# AC servo motor, 750 W, with absolute encoder

**Who needs it**
- We sell servo drives and motors to builders of packaging and assembly machines. They need a compact motor that knows its position at power-up, without homing.
- It is built under contract, 20,000 a year.

**Performance**
- 750 W: 2.39 N m continuous at 3,000 rpm, 7.1 N m for 3 s, 4,500 rpm top speed.
- Position: at least 100,000 steps a turn. The turn count survives a power cut.

**Our drive**
- Three-phase 200 V, 4.4 A rated, 13.9 A peak. It handles overload protection and stopping.
- For the encoder: 5 V, a 3 V battery and RS-485.
- Two flying leads with M23 couplings: 6-way for power, 17-way for signals.

**Machine side**
- Flange 80 mm square, with four 7 mm holes on a 90 mm circle for M6 cap screws put in from the motor's side.
- Pilot 70 h7, 3 mm high.
- Shaft 16 h6, ending 40 mm from the mounting face, with a 5 x 5 x 30 mm key.
- Shaft load: 392 N radial, 25 mm in front of the mounting face, with 147 N thrust either way.

**Room and mass**
- Body within the flange's square, outlets and nameplate excepted.
- At most 160 mm behind the mounting face.
- Lead outlets within 65 mm of the shaft's axis.
- At most 4 kg.

**Environment and service**
- Continuous rated duty in air of 40 °C, on a 250 x 250 x 6 mm aluminium plate.
- IP55, except where the shaft passes out.
- The power lead withstands a pull of 100 N.
- A workshop can change the encoder without disturbing the motor's own bearings.

---

## What the brief fixes

The flange, shaft and drive are given. That leaves three hard problems: enough torque inside an 80 mm square with open corners, an encoder that stays accurate beside a hot motor, and lead outlets that keep water out.

## Torque inside 80 mm with open corners

1. **Section.** M6 cap heads, 10 mm across, sit 45 mm from the axis, so the body needs a channel at each corner. Channels of R7.5 come within 38.5 mm of the axis and clear the heads by 1.5 mm. A 75 mm stator would leave a 1.0 mm wall there. I take 73 mm, which leaves 2.0 mm, or 1.7 mm at the undercut by the stator's shoulder.

2. **Frame.** A die casting 89 mm long with 1° of draft would lose 1.6 mm a side, most of that wall. The frame is therefore extruded 6063-T6, sawn to length, with both bores finished in one pass. The flange, rear bracket and encoder cover need pockets and bosses, so they are die-cast A380 with machined seats. Four M4 x 100 bolts tie bracket, frame and flange, with 8.3 mm of thread in the flange.

3. **Magnets.** With a 58 mm stack and a gap radius of 17.5 mm, rated torque needs a shear of 2.39 / (2π × 0.0175² × 0.058) = 21 kPa, and peak torque 64 kPa. Ferrite has about a third of neodymium's flux and would need a stack of some 170 mm, longer than the whole body may be. I use 16 NdFeB magnets, 3 mm thick in the middle.

4. **Stator.** Twelve separate tooth segments would wind more easily, but they take 12 × 116 = 1,392 sheets and put twelve joints in the yoke. One stack of 116 closed sheets has neither, and a needle winds it through 2 mm slot mouths. Each coil has 84 turns of 0.6 mm wire. A phase is two parallel paths of two coils. Torque is estimated at 2.5 N m at 4.4 A and 7.2 N m at 13.9 A.

5. **Stator in frame.** The stack is 0.09 mm larger than its seat. At 100 °C, 0.09 − 73 × 11e-6 × 80 = 0.026 mm of grip remains at nominal sizes, so both diameters need close tolerances. That gives at least 70,000 × 0.026 / 73 × 1.96 / 36.5 = 1.3 MPa, which holds some 60 N m at a friction of 0.1, against a peak of 7.1 N m. That peak needs 0.003 mm of grip, so the tolerances may take 0.02 mm in all.

6. **Rotor.** Twelve slots and eight poles cog 24 times a turn, every 15°. Two identical stacks, one turned over, set the magnet rows 7.5° apart, so their cogging opposes. At 4,500 rpm a 6 g magnet pulls with 0.006 × 0.0154 × 471² = 20.5 N on 290 mm² of glue, or 0.07 MPa. Glass tape wraps the rows. The running gap is 0.5 mm.

## A belt's pull on the shaft

7. **Bearings.** The load acts 37.5 mm ahead of the front bearing, and the bearings are 90.5 mm apart. The front one carries 392 × 128 / 90.5 = 554 N and the rear one 162 N. With 327 N of thrust and preload, the front one's L10 is (12,700 / (0.56 × 554 + 1.74 × 327))³ / 0.18 = 16,700 h at 3,000 rpm. A 6204 in front is held both ways, between the flange's lip and a steel retainer. A 6202 slides in the rear bracket, so the housing can grow with heat. A wave washer of 180 N takes up the play and outweighs the 147 N thrust. An O-ring keeps the sliding ring from creeping.

8. **Shaft.** C45, turned and ground. Bending is worst at the step behind the keyway: 392 × 21.4 mm / 402 mm³ = 21 MPa. With 9 MPa of shear at peak torque and a notch factor of 3, that makes 78 MPa, against a fatigue limit of some 250 MPa.

## An encoder that ignores the motor's heat and thrust

9. **Its own bearings.** With a disc on the motor's shaft and a reader on the bracket, a 73 K rise would shift the disc by 118 × 11e-6 × 73 = 0.09 mm, nearly a quarter of its 0.4 mm gap. Instead the hub runs in two 6801 bearings in a die-cast base, set up on the bench. A 0.5 mm spring-steel flexure with three long arms stops the base turning, gives with run-out and passes little heat.

10. **Reading.** Glass tracks of 512, 511 and 496 lines give the absolute angle. Dividing each of the 512 lines by 256 gives 131,072 steps. A ring magnet on the hub will let the board count turns on battery power. The board's turn sensor, interpolator and RS-485 driver aren't in the model yet. The flexure's slots let the base turn 5° each way to set zero.

## Heat and water

11. **Heat.** A coil has 12.3 m of wire, so a phase has 0.75 ohm. Copper loss is 3 × 4.4² × 0.75 = 44 W cold and about 59 W hot. With an estimated 25 W of other loss and 1.6 W/K to plate and air, the frame reaches 40 + 84 / 1.6 = 93 °C. The winding is class F and potted. The encoder board, at an estimated 100 °C, has an optical chip of the 125 °C grade, which its other chips must match.

12. **Leads.** The power cores enter through a slot in the frame, under a foam gasket. A nut closes a clawed collet on the jacket and presses it onto a rubber seal. The earth core continues to a boss on the rear bracket. The feedback lead passes a rubber bush under a clamp, with a quarter turn of slack inside so that the cover can be lifted. O-rings seal both frame joints, and a gasket seals the encoder cover.

## Making 20,000 a year

- Laminations: progressive dies that also lock the stacks.
- Face cover, retainer, end plates, flexure: stamped.
- Flange, bracket, encoder cover, encoder base: die-cast, then machined.
- Insulators, outlet block, nut, collet, clamp: injection moulded. The gland threads are cut afterwards.
- Seal and bush: moulded rubber. Gaskets: die-cut.
- Shaft and encoder hub: turned from bar.
- Bought: bearings, magnets, wire, fasteners, optical parts, couplings.

## Order of assembly

1. Line the slots, fit both insulators, wind the coils and solder on the wiring ring.
2. Shrink the frame onto the stator, solder the power cores and pot the winding.
3. Build, magnetise and balance the rotor, then press on its bearings.
4. Put the rotor into the flange and fit retainer and face cover.
5. Guide the frame over the rotor, fit the bracket over the earth core and tighten the bolts.
6. Screw down the earth terminal and close the power outlet.
7. Fit the encoder, set zero, plug in its lead and close the cover.
8. Fit couplings, key and nameplate.

## Check against the brief

| Target | Verdict |
|---|---|
| 2.39 and 7.1 N m | to be tested; estimates of 2.5 and 7.2 leave little margin, so a field calculation must precede the dies |
| 4,500 rpm on 200 V | to be tested; estimated need 190 V |
| 100,000 steps, turn count kept | 131,072 by design; to be tested once the board's circuit is drawn |
| Drive and couplings | couplings met, M23 with 6 and 17 ways; RS-485 driver still to be chosen |
| Flange, pilot, shaft, key | met: holes 7 on 90, pilot 69.98 x 3, shaft 15.995, key 5 x 5 x 30 mm |
| 392 N radial, 147 N thrust | met for strength, 78 of some 250 MPa; bearing life depends on the machine's duty |
| Within the 80 mm square | met, outlets and nameplate excepted |
| 160 mm behind the face | met, 145 mm |
| Outlets within 65 mm | met, 57.3 mm at the gland nut |
| 4 kg | met, 3.4 kg |
| Rated duty at 40 °C | to be tested; frame estimated at 93 °C |
| IP55 except at the shaft | to be tested |
| 100 N on the power lead | to be tested; estimated hold 160 N |
| Encoder change | met; zero must be set again |
| 20,000 a year | the processes suit it; winding and potting times must be worked out |

Trade-offs, and points still open:

- The winding has no temperature sensor and relies on the drive's overload model.
- The shaft has a 0.5 mm gap and no lip seal, so a wet machine must shield it.
- The power lead is potted in, so a damaged one costs the wound frame. It also has no screen.
- At the worst tolerances the wave washer's force falls to about 150 N, barely above the thrust, so a stronger washer or closer tolerances are needed.
- The flexure's arms bend once a turn with the hub's run-out and need a stress calculation, then a fatigue test.
- Only the squeezed bush holds the feedback lead. Its pull is to be tested.

design.py (build123d, millimetres) builds the pieces and their assembly, and ends with product, the parts list, where each made piece names the folder of its shop programs. Its other words: bodies: what moves as one, the first standing still; joins: how the copies of a body hold; joints: a tree, each at 0 in the pose drawn; flexible: thin and springy; cables: drawn only; order: each copy with the way it comes from, and how far; show: about six seconds of the product at work; stands: false if it is held, hung or bolted down; mounted: what a wall, door or bench holds; in_place: wound, tied or threaded where it sits; carries: the load of its use; yearly: how many are made in a year; spec: the ratings, loads, sizes and flows of such a product; drives: what moves each axis; tools: tool points with their payload. Part 1 of 3:

FILE: design.py
"""AC servo motor with an 80 mm flange: 750 W, 2.39 N m, 3000 rpm, absolute encoder, two flying leads."""

import math
from functools import cache

from build123d import *


# Pieces on the motor's axis have z along it, toward the rear, and y up. A name that ends in _Z is measured from the mounting face.

# Body: a square with four corner channels, which leave eight ears
SQUARE = 80
HALF = SQUARE / 2
ARM = 25  # half the width of a flat
EDGE_R = 2.5
CHANNEL_R = 7.5
FRAME_Z = 15
BRACKET_Z = 104
BODY_LENGTH = 145
BOLT_AT = (35.5, 20.5)  # through bolts, in every second ear
SCREW_AT = BOLT_AT[::-1]  # cover screws, in the other four
DOWEL_AT = (14.5, 37)
DOWEL_D, DOWEL_LENGTH, DOWEL_SEAT = 2.5, 6, 3.5
DOWEL_PRESS, DOWEL_DRILL, DOWEL_DEPTH = 2.48, 2.3, 4.3
DOWEL_HOLE = 2.7  # in the frame: the spigots centre, and the dowels only clock
DRAFT, CORE_DRAFT = 1, 3  # outside and inside of the die castings
STOCK = 0.5  # on cast faces that are machined
CAST_R = 0.6  # inside corners as cast
LEAD_IN, EDGE_BREAK = 0.4, 0.3
FIT = 0.03  # play of a spigot, on the diameter

# Threads (pitch, tap drill, clearance hole) and screw heads (diameter, height)
THREADS = {2.5: (0.45, 2.05, 2.9), 3: (0.5, 2.5, 3.4), 4: (0.7, 3.3, 4.5)}
PAN_HEADS = {2.5: (5, 2.1), 3: (5.6, 2.4)}  # ISO 7045
CAP_HEADS = {3: (5.5, 3, 2.5), 4: (7, 4, 3)}  # ISO 4762, with the key's size
DRILL_POINT = 118

# Front flange: 80 mm servo flange, pilot 70 h7, four M6 on a 90 mm circle
PLATE_T, PLATE_R = 8, 6
MOUNT_CIRCLE, MOUNT_HOLE, MOUNT_CHAMFER = 90, 7, 0.4
PILOT_D, PILOT_H = 70, 3
RECESS_D, RECESS_Z = 66, 3.3
FACE_SCREW_R, FACE_SCREW_ANGLES = 29.25, (90, 210, 330)
FRONT_BEARING = (20, 47, 14, 28.6)  # 6204: bore, outside, width, over the inner ring
FRONT_BEARING_Z = 5.5
RETAINER_Z = FRONT_BEARING_Z + FRONT_BEARING[2]
FLANGE_END_Z = RETAINER_Z - 0.2  # the retainer bears on the outer ring first, on the narrowest one too
LIP_D = 41
FLANGE_POCKET = (27, 33.4, 5.3)  # inner and outer radius, floor
RIB_W, BOSS_W = 3, 7
EAR_CORES = ((SCREW_AT, 5), ((36.4, 14.5), 4), ((10.5, 37.2), 3))  # even the wall at the ears: place, diameter
BOLT_THREAD, BOLT_DRILL = 9.5, 11  # depths

# O-ring grooves of both spigots, for a 1 mm cord
CORD, GROOVE_W, GROOVE_DEPTH, GROOVE_FROM_FACE = 1, 1.3, 0.8, 0.8

# Face cover and bearing retainer
FACE_T, FACE_D, FACE_HOLE = 0.8, 65.6, 21
FACE_BOSS_D, FACE_BOSS_H = 49, 4.6
FACE_STEP_D, FACE_STEP_H = 42, 0.5
RETAINER_D, RETAINER_T = 65, 3

# Frame
FRAME_LENGTH = BRACKET_Z - FRAME_Z
FRONT_BORE, STATOR_SEAT = 72, 73  # the step between them stops the stator
WINDOW_Z, WINDOW_L, WINDOW_W = 99.4, 9.4, 3  # way of the power cores

# Laminations lock into stacks in the die, by half-sheared pegs
LAMINATION_T = 0.5
PIT_D, PEG_D, PEG_H = 1.2, 1.22, 0.25

# Stator: one stack of closed sheets with twelve teeth, wound by a needle through the slots' mouths
TEETH, STACK, STACK_Z = 12, 58, 30.5
LAYERS = round(STACK / LAMINATION_T)
STATOR_D, STATOR_BORE = STATOR_SEAT + 0.09, 35.5  # shrink fit, still tight in a frame of 100 C
TOOTH_W, YOKE_Y = 5.4, 32
SHOE_W, SHOE_Y, NECK_Y = 7.2, 18, 18.8
TOOTH_TURNS = [360 * k / TEETH for k in range(TEETH)]
STATOR_PEG_R = 33  # behind every second tooth
EYE, EYE_R, EYE_ANGLES = (2, 1.6), 33.8, (90, 210, 330)  # three radial slots centre each tooth insulator, however far it has shrunk
EYE_PEG_D, EYE_PEG_L = 1.4, 2
LINER_T, LINER_LAP, LINER_PLAY = 0.25, 1.5, 0.02  # slot liner: it laps over both insulators
NEEDLE_MOUTH, NEEDLE_LANE = 2, 1.5  # room for a needle of 1.2, between the insulator's cheeks and between full coils
SADDLE_H, SADDLE_R = 2.3, 0.7  # tooth insulator
INNER_CHEEK = (17.9, 4.4)  # inner face, height
FOOT_W, FOOT_Y, LEDGE_H = 15.6, 34.8, 4.6  # the rim's flats lie 1.2 inside the frame, which leaves room for the gate's vestige
START_SLOT, CHEEK_W, CHEEK_T, CHEEK_H = 2, 7.6, 1.2, 7
COIL_U = TOOTH_W / 2 + LINER_PLAY + LINER_T  # the winding window
COIL_Y0, COIL_Y1 = NECK_Y + LINER_T + 0.1, YOKE_Y - LINER_T - 0.1
WIRE_D, TURNS, COIL_BUILD = 0.6, 84, 4.1  # 18, 18, 16, 13, 10, 6 and 3 to a layer: copper fills 44% of the slot
TERMINAL_AT, TERMINAL_PIN, TERMINAL_FOOT = (5.6, 33), (1, 7.5), 1.4  # two pins take the wire's ends: place, diameter and length, plastic under them
TERMINAL_GRIP = 0.01  # on the diameter; the pin's barbs hold it
RING_Z = STACK_Z + STACK + CHEEK_H
RING_D, RING_HOLE, BOARD_T = 71.6, 44.4, 1.6
PHASE_PAD_R, PHASE_PAD_ANGLES = 24.5, (74, 90, 106)
COIL_HOLE, PAD_HOLE = 1.3, 1.5  # for the terminal pins, and for the cores' tinned strands of 0.75 mm2
RESIN_FRONT, RESIN_REAR = 7.5, 9.3  # beyond the stack

# Shaft: end 16 h6 with a DIN 6885 key and a plain centre hole
SHAFT_D, SHAFT_OUT, SHAFT_FILLET = 16, 40, 0.8
SHAFT_END_D = SHAFT_D - 0.005  # the middle of h6
COLLAR_Z, CENTRE_RIM = -3.6, 0.15
KEY_W, KEY_L, KEYWAY_DEPTH = 5, 30, 3
KEYWAY_W = KEY_W - 0.02  # P9: the key sits tight
CENTRE_D, CENTRE_PILOT, CENTRE_DEPTH = 3, 1.6, 3.4  # DIN 332 form A: mouth, pilot, depth
CLIP_D, CLIP_T, CLIP_SLOT = 19, 1.2, 1.3  # DIN 471, 20 mm
SHOULDER_D, CORE_SEAT_D, REAR_SHOULDER_D, NECK_D, STUB_D = 26, 20.03, 19.2, 12, 7.99
CORE_KEYWAY_W, CORE_KEYWAY_Y = 3, 8.5  # width and floor
BEARING_GRIP = 0.01  # journals m5
REAR_BEARING = (15, 35, 11, 21.4)  # 6202
REAR_BEARING_Z = 97.5
NECK_Z, STUB_Z, SHAFT_END_Z = 109.5, 113.5, 128.5
HUB_PIN_Z, HUB_PIN_SEAT, HUB_PIN_DRILL = 116.3, 4.2, 5  # clocks the code disc to the magnets
STUB_THREAD, STUB_DRILL = 7.5, 9
RELIEF_W, RELIEF_DEPTH = 1.3, 0.3

# Rotor: two rows of eight magnets between the ribs of two keyed stacks; the front stack is turned over, which staggers them
POLES, STAGGER = 8, 7.5
CORE_D, CORE_BORE = 28, 20
POLE_RIB, CORE_TAB = (0.9, 0.5), (CORE_KEYWAY_W - 0.04, 1.2)  # width, height
END_PLATE = (32, CORE_BORE + 0.2, 2)  # outside, hole, thickness; one at each end holds the sheets flat and the magnets in line
SHOULDER_Z, CORE_END_Z = STACK_Z - END_PLATE[2], STACK_Z + STACK + END_PLATE[2]
ROTOR_D, MAGNET_ARC, MAGNET_EDGE = 34, 41, 1.6
GLUE = 0.03
WRAP_T = 0.25

# Rear bracket, measured from its joint face
BRACKET_T, SPIGOT_L = 7, 3
BOLT_NOTCH = (31.3, 14, 6, 2.7)  # its two walls, corner radius, floor
BRACKET_POCKET = (20.8, 33.2, 5.5)  # inner and outer radius, floor
WAVE_WASHER = (34.6, 26.8, 0.8, 2.4)  # outside, inside, two nested turns, working height; its 180 N outweigh the rated thrust
WAVE_PRESS = 0.3  # drawn so far into the floor that it presses on
BOSS_FRONT = REAR_BEARING_Z - BRACKET_Z
SEAT_FLOOR = BOSS_FRONT + REAR_BEARING[2] + WAVE_WASHER[3]
REAR_SEAT_D = REAR_BEARING[1] + 0.02  # the outer ring slides
SHAFT_HOLE = 13
COVER_BORE, COVER_SPIGOT_L = 68, 2
CREEP_CORD, CREEP_GROOVE = 1.5, (-2, 2, 1.25)  # an O-ring keeps the outer ring from creeping: front edge, width, depth
DECK, RIB_TOP = BRACKET_T + COVER_SPIGOT_L, 1.5
BOSS_D, BOSS_TOP = 8, DECK + 3  # three carry the encoder, and one the earth terminal
BASE_SCREW_R, BASE_SCREW_ANGLES = 27.3, (60, 180, 300)
EARTH_ANGLE, EARTH_WAY_ANGLE, EARTH_WAY_D = -25, 32, 7  # the earth core passes the bracket with its terminal on
EARTH_WASHER = (7, 3.2, 0.5)  # DIN 137, M3
BOLT_LENGTH = 100

# Encoder cover
COVER_GASKET_T, COVER_GAP = 0.5, 0.4
COVER_Z = BRACKET_Z + BRACKET_T + COVER_GAP
COVER_L, COVER_WALL = BODY_LENGTH - COVER_Z, 2.5
COVER_NOTCH = (17.4, 32, 3, 136 - COVER_Z)  # its two walls, corner radius, floor
COVER_LOBE = (24, 37.2)  # hollows behind three of the flats: width, reach
COVER_EDGE_R = 1.5

# Encoder: it rides on the shaft's stub on two bearings of its own, and a flexure keeps its base from turning
FLEXURE_Z, FLEXURE_T = BRACKET_Z + BOSS_TOP, 0.5
FLEXURE_D, ARM_R, ARM_W, ARM_ARC, ARM_END = 37.4, 21.6, 1.6, 90, 8  # three arms, from root to ear; the ends' width in degrees
EAR_R, EAR_ARC, SLOT_ARC, FLEXURE_FILLET = (24.4, 31), 28, 10, 0.9
FLEXURE_SCREW_R, FLEXURE_SCREW_ANGLES = 16, tuple(a - ARM_ARC for a in BASE_SCREW_ANGLES)
FLEXURE_BOSS_D, FLEXURE_THREAD, FLEXURE_DRILL = 6.4, 6.5, 7.5
ENCODER_BEARING, BEARING_SPACER = (12, 21, 5, 14.9), (20.9, 18, 1)  # 6801; the spacer bears on the outer rings only
BOND = 0.02  # play of a bonded bearing ring, on the diameter
BASE_Z, BASE_LIP, BASE_HOLE, BASE_PILOT = FLEXURE_Z + FLEXURE_T, 1.2, 18.4, 22
BASE_D, BASE_WALL = 46, 2.5
BASE_H = BASE_LIP + 2 * ENCODER_BEARING[2] + BEARING_SPACER[2]
POST_R, POST_D, POST_ANGLES, POST_ARC = 24, 6, (0, 120, 240), 12
BOARD_PIN_ANGLES = tuple(a + POST_ARC for a in POST_ANGLES[::2])
BOARD_PIN_HOLE, BOARD_PIN_SLOT, BOARD_PIN_OUT = DOWEL_D + 0.05, DOWEL_D + 0.6, 2
BOARD_SLOT_ANGLE = sum(BOARD_PIN_ANGLES) / 2 - 90  # the slot points at the hole
TRACK_R = 16  # the light's path, below the axis
LED_D, LED_L, LED_HOLE, LED_PITCH, LED_LEGS, LED_SEAT = 4.7, 5.2, 4.8, 2.54, 1.6, 8.2  # TO-46 with lens
HUB_Z, HUB_BORE, HUB_SLOT = 114, 8, (DOWEL_D + FIT, 3.8)
HUB_SHOULDER, HUB_SHOULDER_D = BASE_Z + BASE_H - HUB_Z, 14.6
HUB_FLANGE_D, HUB_FLANGE_T, DISC_SEAT = 22, 1.5, HUB_SHOULDER + 2.2
DISC_D, DISC_HOLE, DISC_T, DISC_GAP = 38, 14, 1, 0.4
MAGNET_SEAT, COUNT_MAGNET = DISC_SEAT + DISC_T + 0.3, (12, 8, 3)
HUB_L = MAGNET_SEAT + COUNT_MAGNET[2]
ARRAY, GRATING_T = (6, 5, 0.9), 0.5
BOARD_Z = HUB_Z + DISC_SEAT + DISC_T + DISC_GAP + GRATING_T + ARRAY[2]
POST_H = BOARD_Z - BASE_Z
BOARD_D, BOARD_HOLE, BOARD_SCREW_HOLE = 56, 15, 2.7
BOARD_FLAT = 24.6  # three flats let a driver past, to the base screws
SOCKET_R, SOCKET, PLUG, PLUG_TOP = 16.5, (12, 4.25, 4.05), (10, 2.9, 5.7), 7.3  # JST GH, seven ways, lying with its mouth toward -x
PLUG_GRIP, LED_PAD_R = 0.04, 25.5

# Power outlet, with z up and y toward the rear
OUTLET_Z = 101.5
BLOCK_W, BLOCK_FRONT, BLOCK_REAR, BLOCK_H, BLOCK_R = 22, -7.3, 9, 5.4, 1
OUTLET_GAP, HEEL_Y = 0.3, 2.7  # the block stands on its heel, on a level seat of the rear bracket, and reaches over the frame
HEEL_H, HEEL_SEAT_W = OUTLET_GAP + STOCK, BLOCK_W + 0.6
BLOCK_SCREW_X, BLOCK_SCREW_Y, BLOCK_SEAT = 7.4, 6, 2.8
BLOCK_THREAD, BLOCK_DRILL = 5.1, 5.8
FOAM_W, FOAM_FRONT, FOAM_REAR, FOAM_T, FOAM_FITTED = 19, -6.1, 2.2, 3, 2  # gasket round the frame's window
CORE_SLOT, CORE_SLOT_TOP = (8.6, 2.2), 4.2  # the four cores pass side by side
GLAND_D, GLAND_PITCH, GLAND_BORE, GLAND_FLOOR, GLAND_TOP = 12, 1, 8, 3, 11  # M12 x 1
GLAND_NECK, GLAND_NECK_H, GLAND_DISH = 10.6, 1.6, 0.4
NUT_SEAT, NUT_AF, NUT_HEX_H, NUT_DOME_D, NUT_H = 7.2, 14.5, 5.4, 13.6, 9.8
NUT_THREAD, CONE_SLOPE = 5, 0.5  # at 0.6 N m the nut's cone closes the collet on the lead, and presses it onto the seal
SEAL, SEAL_PRESS = (10.9, 7.3, 3), 0.35  # outside, hole, free height; squeeze at each end; it overfills its room by a seventh
COLLET_Z = GLAND_TOP + SEAL[2] - 2 * SEAL_PRESS
COLLET_D, COLLET_BORE, COLLET_H, COLLET_RIM, COLLET_SLIT = 10.7, 7.6, 2.4, 0.7, 1.2
COLLET_PRESS = 0.1  # drawn so far into the cone that closes it
CLAWS, CLAW_W, CLAW_D = 8, 1, 6.9  # they bite 0.3 into the jacket
JACKET_END = 7  # inside the gland
POWER_LEAD_D, CORE_WIRE_D, CORE_PITCH = 7.5, 1.6, 1.7
CORE_SLEEVE_T, CORE_SLEEVE_Y, CORE_SLEEVE_L = 0.25, 36, 6  # keeps the cores off the window's edges

# Feedback outlet
CLAMP_W, CLAMP_L, CLAMP_H = 25.6, 13, 9
CLAMP_BODY_W, CLAMP_R, CLAMP_TOP_R, CLAMP_HORN_R, CLAMP_BOSS_R = 23.4, 3, 2, 0.7, 3.8  # a round boss for the screw stands out between two rounded horns at each end
CLAMP_Z, CLAMP_PAD = COVER_Z + CLAMP_L / 2, HALF - STOCK
PAD_SIZE = (CLAMP_W + 1, CLAMP_L + 0.8, 3.2)  # the level seat under the clamp: width, length, corner radius
CLAMP_SCREW_X, CLAMP_SEAT, CLAMP_NOTCH = 9.7, 6, 5.4
CLAMP_CORES, CLAMP_CORE = (12, 8), (2.4, 7)  # their spacing, diameter and depth
CLAMP_THREAD, CLAMP_DRILL = 4.7, 5.4
BUSH_D, BUSH_BORE, BUSH_POCKET, BUSH_H, BUSH_HOLE, BUSH_NECK = 8.5, 4.6, 6.8, 7.7, 6.8, 7
FEEDBACK_LEAD_D, PAIR_D = 5, 1.4

PLATE_SIZE, PLATE_CORNER, PLATE_Z = (28, 22, 0.2), 1, 48  # nameplate

POWER_POSE, POWER_L = ((71, 35, 13), 19, 0), 54
FEEDBACK_POSE, FEEDBACK_L = ((94, 38, 11.3), 13.5, 4), 56
GRIP_D, GRIP_Z, GRIP_SEAMS, GRIP_SEAM = 24.6, 14, (31, 36), 0.2  # a plain barrel: where it begins, where its fine seams lie, and their depth
GRIP_AF, GRIP_FLAT_L = 22, 14
POWER_LEAD_WAY = [[-2, 107, 105], [-6, 124, 109], [-14, 156, 98], [-18, 190, 75], [-15, 206, 43], [3, 192, 16], [29, 153, 9], [44, 114, 11]]
FEEDBACK_LEAD_WAY = [[2, 124, 104], [6, 143, 119], [15, 167, 125], [28, 188, 124], [44, 201, 114], [59, 203, 97], [68, 195, 76], [73, 177, 58], [75, 154, 42], [77, 128, 29]]
POWER_FLOOR, FEEDBACK_FLOOR = 12, 10  # depth of the inserts' faces
POWER_WAYS = [(0, 0), *((6, 20 + 72 * k) for k in range(5))]  # radius, angle
POWER_PINS = (1, 2, 3, 5)
FEEDBACK_WAYS = [(0, 0), *((3.2, 72 * k) for k in range(5)), *((6.2, 360 * k / 11) for k in range(11))]
FEEDBACK_PINS = (6, 7, 13, 14, 15, 16)

BOTTOM = (Align.CENTER, Align.CENTER, Align.MIN)
TOP = (Align.CENTER, Align.CENTER, Align.MAX)


def polar(r, angle):
    return r * math.cos(math.radians(angle)), r * math.sin(math.radians(angle))


def lean(height, angle):
    return height * math.tan(math.radians(angle))


def four(x, y):
    """A point and its three quarter turns about the axis."""
    return [(x, y), (-y, x), (-x, -y), (y, -x)]


def outline(corners, plane=Plane.XY):
    """A sketch through corners (x, y), or (x, y, radius) where rounded."""
    with BuildSketch(plane) as sketch:
        Polygon(*[c[:2] for c in corners], align=None)
        for x, y, radius in (c for c in corners if len(c) == 3):
            fillet(sketch.vertices().sort_by_distance((x, y, 0))[0], radius)
    return sketch.sketch


def half_section(corners):
    """Half a section through the z axis, from corners (r, z), to be revolved."""
    return outline(corners, Plane.XZ)


def body_corners():
    quarter = [(HALF, ARM, EDGE_R), (ARM, ARM, CHANNEL_R), (ARM, HALF, EDGE_R)]
    return [(*four(x, y)[k], radius) for k in range(4) for x, y, radius in quarter]


def blind_hole(d, depth, drill_d, drill_depth):
    """A tapped or reamed hole down from z = 0, with the drill's point under it."""
    point = drill_d / 2 / math.tan(math.radians(DRILL_POINT / 2))
    with BuildPart() as hole:
        revolve(half_section([(0, 0), (d / 2, 0), (d / 2, -depth), (drill_d / 2, -depth), (drill_d / 2, -drill_depth), (0, -drill_depth - point)]), Axis.Z)
    return hole.part


def tapped(d, depth, drill_depth):
    return blind_hole(d, depth, THREADS[d][1], drill_depth)


def dowel_hole():
    return blind_hole(DOWEL_PRESS, DOWEL_SEAT, DOWEL_DRILL, DOWEL_DEPTH)


def sector(inner, outer, start, arc):
    """A part of a ring, from one angle on through an arc."""
    with BuildSketch() as sketch:
        with BuildLine():
            for r in (inner, outer):
                CenterArc((0, 0), r, start, arc)
            for angle in (start, start + arc):
                Line(polar(inner, angle), polar(outer, angle))
        make_face()
    return sketch.sketch


def arc_slot(r, start, arc, width):
    with BuildSketch() as sketch:
        SlotArc(Edge.make_three_point_arc(*[polar(r, start + k * arc / 2) for k in range(3)]), width)
    return sketch.sketch


def interlocked(sketch, pegs, pierced):
    """A lamination with pegs above and pits below. The one that ends a stack is pierced there, so that the next stack doesn't lock to it."""
    with BuildPart() as lamination:
        extrude(sketch, LAMINATION_T, dir=(0, 0, 1))
        with Locations(*pegs):
            Cylinder(PIT_D / 2, LAMINATION_T if pierced else PEG_H, align=BOTTOM, mode=Mode.SUBTRACT)
            if not pierced:
                with Locations((0, 0, LAMINATION_T)):
                    Cylinder(PEG_D / 2, PEG_H, align=BOTTOM)
    return lamination.part


def cored(d, depth, draft=CORE_DRAFT):
    """What a tapered core pin leaves, down from z = 0."""
    with BuildPart() as pin:
        revolve(half_section([(0, 0), (d / 2, 0), (d / 2 - lean(depth, draft), -depth, CAST_R), (0, -depth)]), Axis.Z)
    return pin.part


def corner_notch(x, y, radius, floor, height):
    """The room for a screw's head in an ear: all beyond x and y, above the floor."""
    with BuildPart() as notch:
        extrude(outline([(x, y, radius), (HALF + 5, y), (HALF + 5, HALF + 5), (x, HALF + 5)], Plane.XY.offset(floor)), height, taper=-CORE_DRAFT / 2)
    return notch.part


def ribbed_pocket(inner, outer, floor, top, bosses, ribs):
    """The hollows between a hub and a rim, parted by screw bosses and ribs, down from top to floor."""
    with BuildPart() as pocket:
        with BuildSketch(Plane.XY.offset(top)) as plan:
            Circle(outer)
            Circle(inner, mode=Mode.SUBTRACT)
            for angles, width in ((bosses, BOSS_W), (ribs, RIB_W)):
                for angle in angles:
                    Rectangle(HALF, width, rotation=angle, align=(Align.MIN, Align.CENTER), mode=Mode.SUBTRACT)
            fillet(plan.vertices(), 2)
        extrude(amount=floor - top, taper=CORE_DRAFT)
        fillet(pocket.edges().group_by(Axis.Z)[0], 1)
    return pocket.part


def spigot(d, face, end):
    """Corners (r, z) of a spigot with its O-ring groove and lead-in, from the joint face to its end."""
    r, way = (d - FIT) / 2, math.copysign(1, end - face)
    near, far = face + way * GROOVE_FROM_FACE, face + way * (GROOVE_FROM_FACE + GROOVE_W)
    root = d / 2 - GROOVE_DEPTH
    return [(r, face), (r, near), (root, near), (root, far), (r, far), (r, end - way * LEAD_IN), (r - LEAD_IN, end)]


def register_profile(d, spigot_length):
    """Corners (r, z) of a short bore that centres on a spigot, from its face at z = 0."""
    return [(d / 2 + LEAD_IN, 0), (d / 2, LEAD_IN), (d / 2, spigot_length + 0.5)]


def register(d, spigot_length):
    """What facing and boring take off a casting's foot."""
    corners = register_profile(d, spigot_length)
    return half_section([(0, -1), (SQUARE, -1), (SQUARE, 0), *corners, (0, corners[-1][1])])


# ---------------------------------------------------------------- housing

@cache
def flange_casting():
    front, rear, seat = -PILOT_H - STOCK, FLANGE_END_Z + STOCK, FRONT_BEARING[1] / 2
    with BuildPart() as casting:
        with BuildSketch(Plane.XY.offset(PLATE_T)):
            RectangleRounded(SQUARE, SQUARE, PLATE_R)
        extrude(amount=-PLATE_T - STOCK, taper=DRAFT)
        extrude(outline(body_corners(), Plane.XY.offset(PLATE_T)), FRAME_Z + STOCK - PLATE_T, taper=DRAFT)
        with Locations((0, 0, front)):
            Cone(PILOT_D / 2 + 0.4, PILOT_D / 2 + 0.6, PILOT_H, align=BOTTOM)
        with Locations((0, 0, FRAME_Z + STOCK)):
            Cone(FRONT_BORE / 2 + 0.6, FRONT_BORE / 2 + 0.35, FLANGE_END_Z - FRAME_Z, align=BOTTOM)
        revolve(half_section([(0, front), (RECESS_D / 2 - 0.3, front), (RECESS_D / 2 - 0.75, RECESS_Z - STOCK, CAST_R), (LIP_D / 2 - 0.35, RECESS_Z - STOCK),
                         (LIP_D / 2 - 0.7, FRONT_BEARING_Z + STOCK), (seat - 0.95, FRONT_BEARING_Z + STOCK, CAST_R), (seat - 0.25, rear), (0, rear)]), Axis.Z, mode=Mode.SUBTRACT)
        add(ribbed_pocket(*FLANGE_POCKET, rear, FACE_SCREW_ANGLES, [a + 60 for a in FACE_SCREW_ANGLES]), mode=Mode.SUBTRACT)
        with Locations(Location((0, 0, -STOCK), (180, 0, 0))), PolarLocations(MOUNT_CIRCLE / 2, 4, 45):
            add(cored(MOUNT_HOLE - 0.5, PLATE_T + STOCK), mode=Mode.SUBTRACT)
            Cone(MOUNT_HOLE / 2 - STOCK, MOUNT_HOLE / 2 + MOUNT_CHAMFER + STOCK, MOUNT_CHAMFER + 2 * STOCK, align=TOP, mode=Mode.SUBTRACT)
        with Locations(*[(*polar(FACE_SCREW_R, a), rear) for a in FACE_SCREW_ANGLES]):
            add(cored(4.6, rear - FRONT_BEARING_Z, CORE_DRAFT / 2), mode=Mode.SUBTRACT)  # the face screws' ways
        with Locations(*[(x, y, FRAME_Z + STOCK) for x, y in four(*BOLT_AT)]):
            add(cored(THREADS[4][1] - 0.1, BOLT_DRILL + STOCK, CORE_DRAFT / 2), mode=Mode.SUBTRACT)  # leads the drill
        for place, d in EAR_CORES:
            with Locations(*[(x, y, FRAME_Z + STOCK) for x, y in four(*place)]):
                add(cored(d, 12, CORE_DRAFT / 2), mode=Mode.SUBTRACT)
    return casting.part


def flange_front_profile():
    """Mounting face, pilot and recess, from outside inward."""
    r = (PILOT_D - 0.02) / 2
    return [(r, 0), (r, -PILOT_H + LEAD_IN), (r - LEAD_IN, -PILOT_H), (RECESS_D / 2 + EDGE_BREAK, -PILOT_H), (RECESS_D / 2, EDGE_BREAK - PILOT_H), (RECESS_D / 2, RECESS_Z)]


def flange_seat_profile():
    """Bearing seat and lip, from the rear."""
    r = FRONT_BEARING[1] / 2
    return [(r + LEAD_IN, FLANGE_END_Z), (r, FLANGE_END_Z - LEAD_IN), (r, FRONT_BEARING_Z), (LIP_D / 2, FRONT_BEARING_Z), (LIP_D / 2, RECESS_Z)]


def make_front_flange():
    with BuildPart() as flange:
        add(flange_casting())
        revolve(half_section([(SQUARE, 0), *flange_front_profile(), (0, RECESS_Z), (0, -2 * PILOT_H), (SQUARE, -2 * PILOT_H)]), Axis.Z, mode=Mode.SUBTRACT)
        revolve(half_section([(SQUARE, FRAME_Z), *spigot(FRONT_BORE, FRAME_Z, FLANGE_END_Z), *flange_seat_profile(), (0, RECESS_Z), (0, STACK_Z), (SQUARE, STACK_Z)]), Axis.Z, mode=Mode.SUBTRACT)
        with PolarLocations(MOUNT_CIRCLE / 2, 4, 45):
            Hole(MOUNT_HOLE / 2)
            with Locations((0, 0, PLATE_T)):
                Cone(0, MOUNT_HOLE / 2 + EDGE_BREAK, MOUNT_HOLE / 2 + EDGE_BREAK, align=TOP, mode=Mode.SUBTRACT)
        with Locations(*[polar(FACE_SCREW_R, a) for a in FACE_SCREW_ANGLES]):
            Hole(THREADS[3][2] / 2)
        with Locations(*[(x, y, FRAME_Z) for x, y in four(*BOLT_AT)]):
            add(tapped(4, BOLT_THREAD, BOLT_DRILL), mode=Mode.SUBTRACT)
        with Locations((*DOWEL_AT, FRAME_Z)):
            add(dowel_hole(), mode=Mode.SUBTRACT)
    return flange.part


def face_cover_skin(inside, hole=FACE_HOLE / 2, rim=FACE_D / 2):
    """Corners (r, z) of the face cover's outer or inner skin, from the centre hole to the rim."""
    t = FACE_T * inside
    boss, top = FACE_BOSS_D / 2 - t, -FACE_BOSS_H + t - FACE_T
    step = FACE_STEP_D / 2 - lean(t, 15)
    return [(hole, top - FACE_STEP_H), (step, top - FACE_STEP_H), (step + lean(FACE_STEP_H, 60), top), (boss, top, 2.2 - t), (boss, t - FACE_T, 1 + t), (rim, t - FACE_T)]


def make_face_cover():
    with BuildPart() as cover:
        revolve(half_section(face_cover_skin(False) + face_cover_skin(True)[::-1]), Axis.Z)
        with Locations(*[polar(FACE_SCREW_R, a) for a in FACE_SCREW_ANGLES]):
            Hole(THREADS[3][2] / 2)
    return cover.part


def make_bearing_retainer():
    with BuildPart() as retainer:
        with BuildSketch():
            Circle(RETAINER_D / 2)
            Circle(LIP_D / 2, mode=Mode.SUBTRACT)
        extrude(amount=RETAINER_T)
        with Locations(*[polar(FACE_SCREW_R, a) for a in FACE_SCREW_ANGLES]):
            Hole(3 / 2)  # M3
    return retainer.part


def frame_bore_profile():
    """Stator seat, undercut, shoulder and front bore, from the rear."""
    seat, front, shoulder = STATOR_SEAT / 2, FRONT_BORE / 2, STACK_Z - FRAME_Z
    return [(seat + LEAD_IN, FRAME_LENGTH), (seat, FRAME_LENGTH - LEAD_IN), (seat, shoulder + 2), (seat + 0.25, shoulder + 1.2), (seat + 0.25, shoulder),
            (front, shoulder), (front, LEAD_IN), (front + LEAD_IN, 0)]


def make_frame():
    with BuildPart() as frame:
        extrude(outline(body_corners()), FRAME_LENGTH)
        revolve(half_section([(0, FRAME_LENGTH), *frame_bore_profile(), (0, 0)]), Axis.Z, mode=Mode.SUBTRACT)
        with Locations(*four(*BOLT_AT), *four(*SCREW_AT)):
            Hole(THREADS[4][2] / 2)
        with BuildSketch(Plane.XZ.offset(-HALF)):
            with Locations((0, WINDOW_Z - FRAME_Z)):
                SlotOverall(WINDOW_L, WINDOW_W)
        extrude(amount=8, mode=Mode.SUBTRACT)
        with Locations(Location((*DOWEL_AT, 0), (180, 0, 0)), (*DOWEL_AT, FRAME_LENGTH)):
            add(blind_hole(DOWEL_HOLE, DOWEL_SEAT / 2, DOWEL_HOLE, DOWEL_SEAT), mode=Mode.SUBTRACT)
    return frame.part


@cache
def bracket_casting():
    inner, outer, floor = BRACKET_POCKET
    front, boss, seat = -SPIGOT_L - STOCK, BOSS_FRONT - STOCK, REAR_SEAT_D / 2
    face, waist, way = BRACKET_T + STOCK, SEAT_FLOOR - STOCK, EARTH_WAY_D / 2
    with BuildPart() as casting:
        extrude(outline(body_corners(), Plane.XY.offset(-STOCK)), BRACKET_T + 2 * STOCK, taper=DRAFT)
        revolve(half_section([(0, boss), (inner - 0.5, boss), (inner - 0.3, front), (STATOR_SEAT / 2 + 0.35, front), (STATOR_SEAT / 2 + 0.55, -STOCK), (0, -STOCK)]), Axis.Z)
        revolve(half_section([(0, face), (COVER_BORE / 2 + 0.5, face), (COVER_BORE / 2 + 0.3, DECK), (0, DECK)]), Axis.Z)
        with Locations(*[(*polar(BASE_SCREW_R, a), DECK) for a in (*BASE_SCREW_ANGLES, EARTH_ANGLE)]):
            Cone(BOSS_D / 2 + 0.2, BOSS_D / 2, BOSS_TOP + STOCK - DECK, align=BOTTOM)
        revolve(half_section([(0, boss), (seat - 0.25, boss), (seat - 0.95, waist, CAST_R), (SHAFT_HOLE / 2 - 0.3, waist), (SHAFT_HOLE / 2 - 0.6, DECK), (0, DECK)]), Axis.Z, mode=Mode.SUBTRACT)
        add(ribbed_pocket(inner, outer, floor, front, BASE_SCREW_ANGLES, [a + 60 for a in BASE_SCREW_ANGLES]), mode=Mode.SUBTRACT)
        revolve(half_section([(inner - 0.3, front), (outer + 0.3, front), (outer + 0.1, RIB_TOP), (inner - 0.1, RIB_TOP)]), Axis.Z, mode=Mode.SUBTRACT)  # room for the cores
        earth_way = revolve(half_section([(0, floor), (way + 0.7, floor), (way, waist), (way + 0.15, DECK - 0.7), (way + 0.7, DECK), (0, DECK)]), Axis.Z, mode=Mode.PRIVATE)
        with Locations(polar(BASE_SCREW_R, EARTH_WAY_ANGLE)):
            add(earth_way, mode=Mode.SUBTRACT)
        with PolarLocations(0, 4):
            add(corner_notch(*BOLT_NOTCH, BRACKET_T), mode=Mode.SUBTRACT)
    return casting.part


def bracket_seat_profile():
    """Bearing seat and shaft hole, from the front."""
    r = REAR_SEAT_D / 2
    return [(r + LEAD_IN, BOSS_FRONT), (r, BOSS_FRONT + LEAD_IN), (r, SEAT_FLOOR), (SHAFT_HOLE / 2, SEAT_FLOOR), (SHAFT_HOLE / 2, BOSS_TOP)]


def bracket_rear_profile():
    """Gasket face and the cover's spigot, from outside inward."""
    cover = (COVER_BORE - 0.1) / 2
    return [(cover, BRACKET_T), (cover, DECK - LEAD_IN), (cover - 2 * LEAD_IN, DECK + LEAD_IN), (cover - 2 * LEAD_IN, BOSS_TOP)]


def make_rear_bracket():
    clear, far = BRACKET_POCKET[0] + 5, 2 * BRACKET_T
    groove_z, groove_w, groove_depth = CREEP_GROOVE
    with BuildPart() as bracket:
        add(bracket_casting())
        revolve(half_section([(SQUARE, 0), *spigot(STATOR_SEAT, 0, -SPIGOT_L), (clear, -SPIGOT_L), (clear, BOSS_FRONT), *bracket_seat_profile(),
                         *bracket_rear_profile()[::-1], (SQUARE, BRACKET_T), (SQUARE, far), (0, far), (0, -far), (SQUARE, -far)]), Axis.Z, mode=Mode.SUBTRACT)
        with Locations((0, 0, groove_z)):
            Cylinder(REAR_BEARING[1] / 2 + groove_depth, groove_w, align=BOTTOM, mode=Mode.SUBTRACT)
        with Locations(*four(*BOLT_AT)):
            Hole(THREADS[4][2] / 2)
        with Locations(*four(*SCREW_AT), *[polar(BASE_SCREW_R, a) for a in (*BASE_SCREW_ANGLES, EARTH_ANGLE)]):
            Hole(3 / 2)  # M3
        with Locations(Location((*DOWEL_AT, 0), (180, 0, 0))):
            add(dowel_hole(), mode=Mode.SUBTRACT)
        with Locations((0, HALF - STOCK)):
            Box(HEEL_SEAT_W, 2 * STOCK, BRACKET_T, align=(Align.CENTER, Align.MIN, Align.MIN), mode=Mode.SUBTRACT)  # level seat for the outlet block
        with Locations(*[Location((x, HALF - STOCK, OUTLET_Z + BLOCK_SCREW_Y - BRACKET_Z), (-90, 0, 0)) for x in (-BLOCK_SCREW_X, BLOCK_SCREW_X)]):
            add(tapped(2.5, BLOCK_THREAD, BLOCK_DRILL), mode=Mode.SUBTRACT)
    return bracket.part


@cache
def cover_casting():
    width, reach = COVER_LOBE
    depth = COVER_L - COVER_WALL + STOCK
    with BuildPart() as room:
        with BuildSketch(Plane.XY.offset(-STOCK)) as plan:
            Circle(COVER_BORE / 2 - 0.25)
            for angle in (0, 180, 270):
                Rectangle(reach, width, rotation=angle, align=(Align.MIN, Align.CENTER))
            fillet(plan.vertices(), 2.5)
        extrude(amount=depth, taper=CORE_DRAFT * 0.6)
        fillet(room.edges().group_by(Axis.Z)[-1], 1.2)
    with BuildPart() as casting:
        extrude(outline(body_corners(), Plane.XY.offset(-STOCK)), COVER_L + STOCK, taper=DRAFT)
        fillet(casting.edges().group_by(Axis.Z)[-1], COVER_EDGE_R)
        add(room.part, mode=Mode.SUBTRACT)
        with PolarLocations(0, 4):
            add(corner_notch(*COVER_NOTCH, COVER_L), mode=Mode.SUBTRACT)
        with Locations(*[Location((x, y, -STOCK), (180, 0, 0)) for x, y in four(BOLT_AT[0] - 0.7, BOLT_AT[1] - 0.5)]):
            add(cored(6, 28, 1.8), mode=Mode.SUBTRACT)  # lightens the ears over the bolts
        with Locations(*[Location((x, y, -STOCK), (180, 0, 0)) for x, y in four(*SCREW_AT)]):
            add(cored(5.6, COVER_NOTCH[3] - COVER_WALL, 1.8), mode=Mode.SUBTRACT)  # the screws' ways
    return casting.part


def make_encoder_cover():
    with BuildPart() as cover:
        add(cover_casting())
        revolve(register(COVER_BORE, COVER_SPIGOT_L), Axis.Z, mode=Mode.SUBTRACT)
        with Locations(*four(*SCREW_AT)):
            Hole(THREADS[3][2] / 2)
        with BuildSketch(Plane.XZ.offset(-CLAMP_PAD)):
            RectangleRounded(PAD_SIZE[0], 2 * PAD_SIZE[1], PAD_SIZE[2])  # level seat for the lead clamp
        extrude(amount=-1, mode=Mode.SUBTRACT)
        with Locations(Location((0, CLAMP_PAD, CLAMP_Z - COVER_Z), (-90, 0, 0))):
            Cylinder(BUSH_HOLE / 2, 10, align=TOP, mode=Mode.SUBTRACT)
            with GridLocations(2 * CLAMP_SCREW_X, 0, 2, 1):
                add(tapped(2.5, CLAMP_THREAD, CLAMP_DRILL), mode=Mode.SUBTRACT)
    return cover.part


def make_cover_gasket():
    with BuildPart() as gasket:
        extrude(outline(body_corners()), COVER_GASKET_T)
        Hole(COVER_BORE / 2)
        with Locations(*four(*SCREW_AT)):
            Hole(THREADS[3][2] / 2)
    return gasket.part


def make_nameplate():
    with BuildPart() as plate:
        with BuildSketch():
            RectangleRounded(*PLATE_SIZE[:2], PLATE_CORNER)
        extrude(amount=PLATE_SIZE[2])
    return plate.part


# ---------------------------------------------------------------- stator: the first tooth lies on +y, and the first slot on its +x side

def turned(corner, angle):
    (cos, sin), (x, y) = polar(1, angle), corner[:2]
    return (x * cos - y * sin, x * sin + y * cos, *corner[2:])


def beside_slot_middle(y, off):
    """The point at that y which lies so far short of the middle of the slot."""
    half = 180 / TEETH
    return lean(y, half) - off / math.cos(math.radians(half)), y


def round_slot(side, *middle):
    """Corners up the first tooth's side, over the slot's middle, and down the next tooth's side."""
    return [*side, *middle, *[turned((-c[0], *c[1:]), -360 / TEETH) for c in side[::-1]]]


STATOR_SLOT = round_slot([(SHOE_W / 2, STATOR_BORE / 2 - 1), (SHOE_W / 2, SHOE_Y), (TOOTH_W / 2, NECK_Y), (TOOTH_W / 2, YOKE_Y, 0.4)], beside_slot_middle(YOKE_Y, 0))
STATOR_PEGS = [polar(STATOR_PEG_R, a) for a in TOOTH_TURNS[::2]]


def lamination_sketch():
    slot = outline(STATOR_SLOT[::-1])
    with BuildSketch() as sketch:
        Circle(STATOR_D / 2)
        Circle(STATOR_BORE / 2, mode=Mode.SUBTRACT)
        with PolarLocations(0, TEETH):
            add(slot, mode=Mode.SUBTRACT)
        with PolarLocations(EYE_R, len(EYE_ANGLES), EYE_ANGLES[0]):
            SlotOverall(*EYE, mode=Mode.SUBTRACT)
    return sketch.sketch


def make_stator_lamination():
    return interlocked(lamination_sketch(), STATOR_PEGS, False)


def make_stator_end_lamination():
    return interlocked(lamination_sketch(), STATOR_PEGS, True)


def liner_skin(inside):
    """Corners of the slot liner's outer or inner skin: behind the shoe, up the tooth, along the yoke, and down to the next shoe."""
    off, radius = LINER_PLAY + LINER_T * inside, LINER_T * (2 - inside)
    leg = beside_slot_middle(NECK_Y, NEEDLE_MOUTH / 2)[0]
    return round_slot([(leg, NECK_Y + off), (TOOTH_W / 2 + off, NECK_Y + off, radius), (TOOTH_W / 2 + off, YOKE_Y - off, radius)], beside_slot_middle(YOKE_Y - off, 0))


def make_slot_liner():
    """One piece of film for the whole slot, open at its mouth."""
    with BuildPart() as liner:
        extrude(outline(liner_skin(False) + liner_skin(True)[::-1]), STACK / 2 + LINER_LAP, both=True)
    return liner.part


@cache
def insulator_body():
    inner, height = INNER_CHEEK
    both_sides = lambda right: right + [(-x, y) for x, y in right[::-1]]
    mouth = [beside_slot_middle(y, NEEDLE_MOUTH / 2) for y in (inner, NECK_Y, COIL_Y0)]
    plane = Plane.XY.offset(LINER_LAP)
    with BuildPart() as cap:
        extrude(outline(both_sides([*mouth[:2], (TOOTH_W / 2, NECK_Y), (TOOTH_W / 2, FOOT_Y)])), LINER_LAP, dir=(0, 0, 1))
        extrude(outline([(-COIL_U, LINER_LAP), (COIL_U, LINER_LAP), (COIL_U, SADDLE_H, SADDLE_R), (-COIL_U, SADDLE_H, SADDLE_R)], Plane.XZ.offset(-YOKE_Y)), YOKE_Y - NECK_Y)
        extrude(outline(both_sides(mouth[::2]), plane), height - LINER_LAP, taper=DRAFT)
        post = extrude(outline([(START_SLOT / 2, COIL_Y1), (FOOT_W / 2, COIL_Y1), (FOOT_W / 2, FOOT_Y), (START_SLOT / 2, FOOT_Y)], plane), LEDGE_H - LINER_LAP, taper=DRAFT)
        with BuildSketch(Plane.XY.offset(LEDGE_H)):
            with Locations((START_SLOT / 2 + 0.1, COIL_Y1 + 0.1)):
                Rectangle((CHEEK_W - START_SLOT) / 2, CHEEK_T, align=Align.MIN)
        cheek = extrude(amount=CHEEK_H - LEDGE_H, taper=DRAFT)
        mirror([post, cheek], Plane.YZ)
    with BuildPart() as body:
        with BuildSketch():  # the rim, on the yoke
            Polygon(*[turned(c, a) for a in TOOTH_TURNS for c in both_sides([(FOOT_W / 2, FOOT_Y)])], align=None)
            RegularPolygon(YOKE_Y, TEETH, major_radius=False, rotation=180 / TEETH, mode=Mode.SUBTRACT)
        extrude(amount=LINER_LAP)
        with PolarLocations(0, TEETH):
            add(cap.part)
    return body.part


TERMINAL_PLACES = [(side * TERMINAL_AT[0], TERMINAL_AT[1], TERMINAL_FOOT) for side in (-1, 1)]
ALL_TERMINAL_PLACES = [turned(place, a) for a in TOOTH_TURNS for place in TERMINAL_PLACES]


def make_tooth_insulator():
    """A ring on the stack's end at z = 0. Each tooth has a saddle between two cheeks, a slot for the start of the wire, and two posts for terminal pins. The wiring ring lies on the outer cheeks."""
    with BuildPart() as insulator:
        add(insulator_body())
        with BuildSketch():
            with PolarLocations(EYE_R, len(EYE_ANGLES), EYE_ANGLES[0]):
                Circle(EYE_PEG_D / 2)
        extrude(amount=-EYE_PEG_L, taper=CORE_DRAFT)
        with Locations(*ALL_TERMINAL_PLACES):
            Cylinder((TERMINAL_PIN[0] - TERMINAL_GRIP) / 2, LEDGE_H, align=BOTTOM, mode=Mode.SUBTRACT)
    return insulator.part


@cache
def coil_body():
    """The coil's outside, about the middle of the stack: its layers step back along the needle's lane, and each end makes two turns round its pin."""
    half, wrap = 180 / TEETH, TERMINAL_PIN[0] / 2 + WIRE_D + 0.1
    full = COIL_Y0 + lean(COIL_U + COIL_BUILD - beside_slot_middle(COIL_Y0, NEEDLE_LANE / 2)[0], 90 - half)
    with BuildPart() as body:
        with BuildSketch(Plane.XZ.offset(-full)) as last_layer:
            RectangleRounded(2 * (COIL_U + COIL_BUILD), STACK + 2 * (SADDLE_H + COIL_BUILD), SADDLE_R + COIL_BUILD)
        extrude(amount=full - COIL_Y0, taper=half)
        extrude(last_layer.sketch, full - COIL_Y1)
        with Locations(*[(x, y, STACK / 2 + LEDGE_H) for x, y, _ in TERMINAL_PLACES]):
            Cylinder(wrap, 2 * WIRE_D, align=BOTTOM)
        with BuildSketch(Plane.XZ.offset(-TERMINAL_AT[1])):
            with Locations((0, STACK / 2 + LEDGE_H + WIRE_D)), GridLocations(2 * TERMINAL_AT[0] - wrap - TERMINAL_PIN[0] / 2, 0, 2, 1):
                Circle(WIRE_D / 2)
        extrude(amount=TERMINAL_AT[1] - COIL_Y1)
    return body.part


def make_coil():
    with BuildPart() as coil:
        add(coil_body())
        with BuildSketch(Plane.XZ):
            RectangleRounded(2 * COIL_U, STACK + 2 * SADDLE_H, SADDLE_R)
        extrude(amount=-HALF, mode=Mode.SUBTRACT)
        with Locations(*TERMINAL_PLACES):
            Hole(TERMINAL_PIN[0] / 2)
    return coil.part


def coil_ends(tooth):
    """Where the pins of a tooth's start and finish pass the wiring ring."""
    r, off = math.hypot(*TERMINAL_AT), math.degrees(math.atan2(*TERMINAL_AT))
    return [(r, 90 + 360 * tooth / TEETH + side * off) for side in (-1, 1)]


def make_wiring_ring():
    with BuildPart() as ring:
        with BuildSketch():
            Circle(RING_D / 2)
            Circle(RING_HOLE / 2, mode=Mode.SUBTRACT)
            with Locations(*[polar(*end) for k in range(TEETH) for end in coil_ends(k)]):
                Circle(COIL_HOLE / 2, mode=Mode.SUBTRACT)
            with Locations(*[polar(PHASE_PAD_R, a) for a in PHASE_PAD_ANGLES]):
                Circle(PAD_HOLE / 2, mode=Mode.SUBTRACT)
        extrude(amount=BOARD_T)
    return ring.part


def make_potting():
    """Resin round both winding heads and through the slots, poured under vacuum; about the middle of the stack."""
    end, bore, lap = STACK / 2, STATOR_BORE / 2 + 0.05, STACK / 2 + LINER_LAP
    recess, back, mouth = BRACKET_POCKET[0] + 0.6, YOKE_Y - LINER_PLAY - LINER_T, NEEDLE_MOUTH / 2 - 0.05
    lane = outline(round_slot([beside_slot_middle(bore - 0.3, mouth), beside_slot_middle(COIL_Y0 + 1, mouth), (COIL_U + 1, back)], beside_slot_middle(back, 0))[::-1])
    with BuildPart() as resin:
        revolve(half_section([(bore, -end - RESIN_FRONT), (FRONT_BORE / 2, -end - RESIN_FRONT), (FRONT_BORE / 2, -end), (bore, -end)]), Axis.Z)
        revolve(half_section([(bore, end), (STATOR_SEAT / 2, end), (STATOR_SEAT / 2, end + RESIN_REAR), (recess, end + RESIN_REAR), (recess, end + CHEEK_H), (bore, end + CHEEK_H)]), Axis.Z)
        with BuildSketch():  # the liners' ends
            RegularPolygon(YOKE_Y, TEETH, major_radius=False, rotation=180 / TEETH)
            RegularPolygon(NECK_Y, TEETH, major_radius=False, rotation=180 / TEETH, mode=Mode.SUBTRACT)
        extrude(amount=lap, both=True, mode=Mode.SUBTRACT)
        with BuildSketch():  # it fills the needle's lanes, and so parts each coil from the next
            with PolarLocations(0, TEETH):
                add(lane)
        extrude(amount=lap, both=True)
        with Locations((0, 0, end), Location((0, 0, -end), (0, 180, 0))):
            add(insulator_body(), mode=Mode.SUBTRACT)
        with PolarLocations(0, TEETH):
            add(coil_body(), mode=Mode.SUBTRACT)
        with Locations(*[(x, y, end + z) for x, y, z in ALL_TERMINAL_PLACES]):
            Cylinder(TERMINAL_PIN[0] / 2, TERMINAL_PIN[1], align=BOTTOM, mode=Mode.SUBTRACT)
        with BuildSketch(Plane.XY.offset(end + CHEEK_H)):
            Circle(RING_D / 2)
            Circle(RING_HOLE / 2, mode=Mode.SUBTRACT)
        extrude(amount=BOARD_T, mode=Mode.SUBTRACT)
        with Locations(*[(*polar(PHASE_PAD_R, a), end + CHEEK_H + 1) for a in PHASE_PAD_ANGLES]):
            Cylinder(CORE_WIRE_D / 2 + 0.5, RESIN_REAR, align=BOTTOM, mode=Mode.SUBTRACT)
    return resin.part


# ---------------------------------------------------------------- rotor

FRONT_JOURNAL, REAR_JOURNAL = FRONT_BEARING[0] + BEARING_GRIP, REAR_BEARING[0] + BEARING_GRIP
# Wheel run-outs at the ground shoulders, and the circlip's groove: diameter of the floor, front edge
SHAFT_GROOVES = [(CLIP_D, FRONT_BEARING_Z - CLIP_SLOT + 0.05), (FRONT_BEARING[0] - 2 * RELIEF_DEPTH, RETAINER_Z - RELIEF_W),
                 (CORE_BORE - 2 * RELIEF_DEPTH, SHOULDER_Z), (REAR_BEARING[0] - 2 * RELIEF_DEPTH, REAR_BEARING_Z), (HUB_BORE - 2 * RELIEF_DEPTH, STUB_Z)]

def shaft_profiles(stock=0):
    """Corners (r, z) from the front end and from the rear end to the collar, with stock on the ground diameters."""
    def steps(rows, way):
        corners = []
        for d, more, z0, z1 in rows:
            if not corners or d / 2 - corners[-1][0] > 2 * LEAD_IN:  # a low step is all lead-in
                corners.append((d / 2 - LEAD_IN, z0))
            corners += [(d / 2 + more, z0 + way * (LEAD_IN + more)), (d / 2 + more, z1)]
        return corners
    front = steps([(SHAFT_END_D, stock, -SHAFT_OUT, COLLAR_Z), (FRONT_JOURNAL, stock, COLLAR_Z, RETAINER_Z), (SHOULDER_D, 0, RETAINER_Z, SHOULDER_Z - LEAD_IN)], 1)
    front[2] = (*front[2], SHAFT_FILLET)
    rear = steps([(STUB_D, stock, SHAFT_END_Z, STUB_Z), (NECK_D, 0, STUB_Z, NECK_Z), (REAR_JOURNAL, stock, NECK_Z, REAR_BEARING_Z),
                  (REAR_SHOULDER_D, 0, REAR_BEARING_Z, CORE_END_Z), (CORE_SEAT_D, stock, CORE_END_Z, SHOULDER_Z)], -1)
    return front, rear + [(SHOULDER_D / 2 - LEAD_IN, SHOULDER_Z)]


def make_shaft():
    front, rear = shaft_profiles()
    front_hole, rear_hole = blind_hole(CENTRE_PILOT, CENTRE_DEPTH / 2, CENTRE_PILOT, CENTRE_DEPTH), tapped(3, STUB_THREAD, STUB_DRILL)
    with BuildPart() as shaft:
        revolve(half_section([(0, -SHAFT_OUT), *front, *rear[::-1], (0, SHAFT_END_Z)]), Axis.Z)
        for d, z in SHAFT_GROOVES:
            revolve(half_section([(d / 2, z), (SHOULDER_D, z), (SHOULDER_D, z + RELIEF_W), (d / 2, z + RELIEF_W)]), Axis.Z, mode=Mode.SUBTRACT)
        with BuildSketch(Plane.XZ.offset(KEYWAY_DEPTH - SHAFT_D / 2)):
            with Locations((0, -SHAFT_OUT)):
                SlotCenterToCenter(2 * KEY_L, KEYWAY_W, rotation=90)
        extrude(amount=-KEY_W, mode=Mode.SUBTRACT)
        with BuildSketch(Plane.XZ.offset(-CORE_KEYWAY_Y)):
            with Locations((0, (STACK_Z + REAR_BEARING_Z) / 2)):
                SlotCenterToCenter(REAR_BEARING_Z - STACK_Z, CORE_KEYWAY_W, rotation=90)
        extrude(amount=-CORE_KEYWAY_W, mode=Mode.SUBTRACT)
        with Locations(Location((0, HUB_BORE / 2, HUB_PIN_Z), (-90, 0, 0))):
            add(blind_hole(DOWEL_PRESS, HUB_PIN_SEAT, DOWEL_DRILL, HUB_PIN_DRILL), mode=Mode.SUBTRACT)
        for hole, mouth, place in ((front_hole, CENTRE_D / 2, Location((0, 0, -SHAFT_OUT), (180, 0, 0))), (rear_hole, 3 / 2 + CENTRE_RIM, Location((0, 0, SHAFT_END_Z)))):
            with Locations(place):
                add(hole, mode=Mode.SUBTRACT)
                Cone(0, mouth, lean(mouth, 60), align=TOP, mode=Mode.SUBTRACT)  # centre, 60 degrees
    return shaft.part


ROTOR_PEGS = [polar((CORE_D + CORE_BORE) / 4, 45 + 90 * k + STAGGER / 2) for k in range(4)]  # under the middles of poles


def rotor_sketch():
    """The poles lie half the stagger off the tab."""
    with BuildSketch() as sketch:
        Circle(CORE_D / 2)
        with PolarLocations(CORE_D / 2, POLES, 180 / POLES + STAGGER / 2):
            RectangleRounded(2 * POLE_RIB[1], POLE_RIB[0], 0.2)
        Circle(CORE_BORE / 2, mode=Mode.SUBTRACT)
        with Locations((0, CORE_BORE / 2)):
            RectangleRounded(CORE_TAB[0], 2 * CORE_TAB[1], 0.3)
    return sketch.sketch


def make_rotor_lamination():
    return interlocked(rotor_sketch(), ROTOR_PEGS, False)


def make_rotor_end_lamination():
    return interlocked(rotor_sketch(), ROTOR_PEGS, True)


def make_rotor_end_plate():
    return make_ring(*END_PLATE)


def make_magnet():
    """A bread-loaf segment on +x, thinner toward its edges."""
    seat, half = CORE_D / 2 + GLUE, MAGNET_ARC / 2
    with BuildPart() as magnet:
        with BuildSketch():
            with BuildLine():
                ThreePointArc(polar(seat, -half), (seat, 0), polar(seat, half))
                ThreePointArc(polar(seat + MAGNET_EDGE, -half), (ROTOR_D / 2, 0), polar(seat + MAGNET_EDGE, half))
                for side in (-half, half):
                    Line(polar(seat, side), polar(seat + MAGNET_EDGE, side))
            make_face()
        extrude(amount=STACK / 2, dir=(0, 0, 1))
    return magnet.part


def make_ring(outside, inside, height):
    with BuildPart() as ring:
        with BuildSketch():
            Circle(outside / 2)
            Circle(inside / 2, mode=Mode.SUBTRACT)
        extrude(amount=height)
    return ring.part


def make_magnet_wrap():
    return make_ring(ROTOR_D + 2 * WRAP_T, ROTOR_D + GLUE, STACK)


def make_balance_putty():
    with BuildPart() as putty:
        extrude(arc_slot((SHOULDER_D + END_PLATE[0]) / 4, -10, 20, 2.6), 1.2, dir=(0, 0, 1))
    return putty.part


# ---------------------------------------------------------------- encoder

def flexure_sketch():
    """A ring for the base, and three curved arms that end in slotted ears. They are stiff about the axis, give along and across it, and pass next to no heat."""
    with BuildSketch() as arm:
        add(sector(FLEXURE_D / 2 - 1, ARM_R, -ARM_ARC - ARM_END / 2, ARM_END))
        add(sector(ARM_R - ARM_W / 2, ARM_R + ARM_W / 2, -ARM_ARC - ARM_END / 2, ARM_ARC + ARM_END))
        add(sector(ARM_R, EAR_R[0] + 1, -ARM_END / 2, ARM_END))
        add(sector(*EAR_R, -EAR_ARC / 2, EAR_ARC))
    with BuildSketch() as sketch:
        Circle(FLEXURE_D / 2)
        with PolarLocations(0, 3, BASE_SCREW_ANGLES[0]):
            add(arm.sketch)
        fillet([v for v in sketch.vertices() if len({e.geom_type for e in sketch.edges() if e.distance_to(v) < 1e-4}) == 2], FLEXURE_FILLET)
        Circle(BASE_PILOT / 2 + 0.05, mode=Mode.SUBTRACT)
        with Locations(*[polar(FLEXURE_SCREW_R, a) for a in FLEXURE_SCREW_ANGLES]):
            Circle(THREADS[2.5][2] / 2, mode=Mode.SUBTRACT)
        for angle in BASE_SCREW_ANGLES:
            add(arc_slot(BASE_SCREW_R, angle - SLOT_ARC / 2, SLOT_ARC, THREADS[3][2] - 0.2), mode=Mode.SUBTRACT)  # the encoder turns in these slots to set the zero
    return sketch.sketch


def make_encoder_flexure():
    with BuildPart() as flexure:
        extrude(flexure_sketch(), FLEXURE_T, dir=(0, 0, 1))
    return flexure.part


@cache
def base_casting():
    """A bearing tube under a deck, with three bosses for the flexure and three posts for the board."""
    seat, under = ENCODER_BEARING[1] / 2, BASE_H - BASE_WALL
    with BuildPart() as casting:
        with Locations((0, 0, under)):
            Cone(BASE_D / 2, BASE_D / 2 - 0.15, BASE_WALL, align=BOTTOM)
            Cone(seat + 2, seat + 2.4, under + STOCK, align=TOP)
            with Locations(*[polar(FLEXURE_SCREW_R, a) for a in FLEXURE_SCREW_ANGLES]):
                Cone(FLEXURE_BOSS_D / 2 - 0.2, FLEXURE_BOSS_D / 2 + 0.2, under + STOCK, align=TOP)
            with Locations((0, -TRACK_R)):
                Cone(LED_D / 2 + 1.6, LED_D / 2 + 1.7, under - LED_SEAT, align=TOP)
        with BuildSketch(Plane.XY.offset(under)):  # ties the bosses to the tube
            for angle in FLEXURE_SCREW_ANGLES:
                Rectangle(FLEXURE_SCREW_R, FLEXURE_BOSS_D - 1.5, rotation=angle, align=(Align.MIN, Align.CENTER))
        extrude(amount=-under - STOCK, taper=2 * DRAFT)
        for angle in POST_ANGLES:
            with BuildSketch(Plane.XY.offset(under)):
                with Locations(Rot(0, 0, angle + POST_ARC / 2) * Pos(POST_R, 0)):
                    SlotCenterToCenter(lean(POST_R, POST_ARC), POST_D + 0.3, rotation=90)
            extrude(amount=POST_H + STOCK - under, taper=2 * DRAFT)
        revolve(half_section([(0, -STOCK), (BASE_HOLE / 2 - 0.5, -STOCK), (BASE_HOLE / 2 - 0.3, BASE_LIP + STOCK), (seat - 0.8, BASE_LIP + STOCK), (seat - 0.25, BASE_H), (0, BASE_H)]), Axis.Z, mode=Mode.SUBTRACT)
    return casting.part


def base_seat_profile():
    """Bearing seat and lip, from the rear."""
    r = (ENCODER_BEARING[1] + BOND) / 2
    return [(r + LEAD_IN, BASE_H), (r, BASE_H - LEAD_IN), (r, BASE_LIP), (BASE_HOLE / 2, BASE_LIP), (BASE_HOLE / 2, -STOCK)]


def make_encoder_base():
    with BuildPart() as base:
        add(base_casting())
        revolve(half_section([(0, BASE_H), *base_seat_profile(), (0, -STOCK)]), Axis.Z, mode=Mode.SUBTRACT)
        revolve(half_section([(BASE_PILOT / 2, -1), (HALF, -1), (HALF, 0), (BASE_PILOT / 2, 0)]), Axis.Z, mode=Mode.SUBTRACT)
        split(bisect_by=Plane.XY.offset(POST_H), keep=Keep.BOTTOM)
        with Locations(*[Location(polar(FLEXURE_SCREW_R, a), (180, 0, 0)) for a in FLEXURE_SCREW_ANGLES]):
            add(tapped(2.5, FLEXURE_THREAD, FLEXURE_DRILL), mode=Mode.SUBTRACT)
        with Locations(*[polar(POST_R, a) for a in POST_ANGLES]):
            Hole(2.5 / 2)  # M2.5
        with Locations(*[polar(POST_R, a) for a in BOARD_PIN_ANGLES]):
            Hole(DOWEL_PRESS / 2)
        with Locations((0, -TRACK_R)):
            Hole(LED_HOLE / 2)
    return base.part
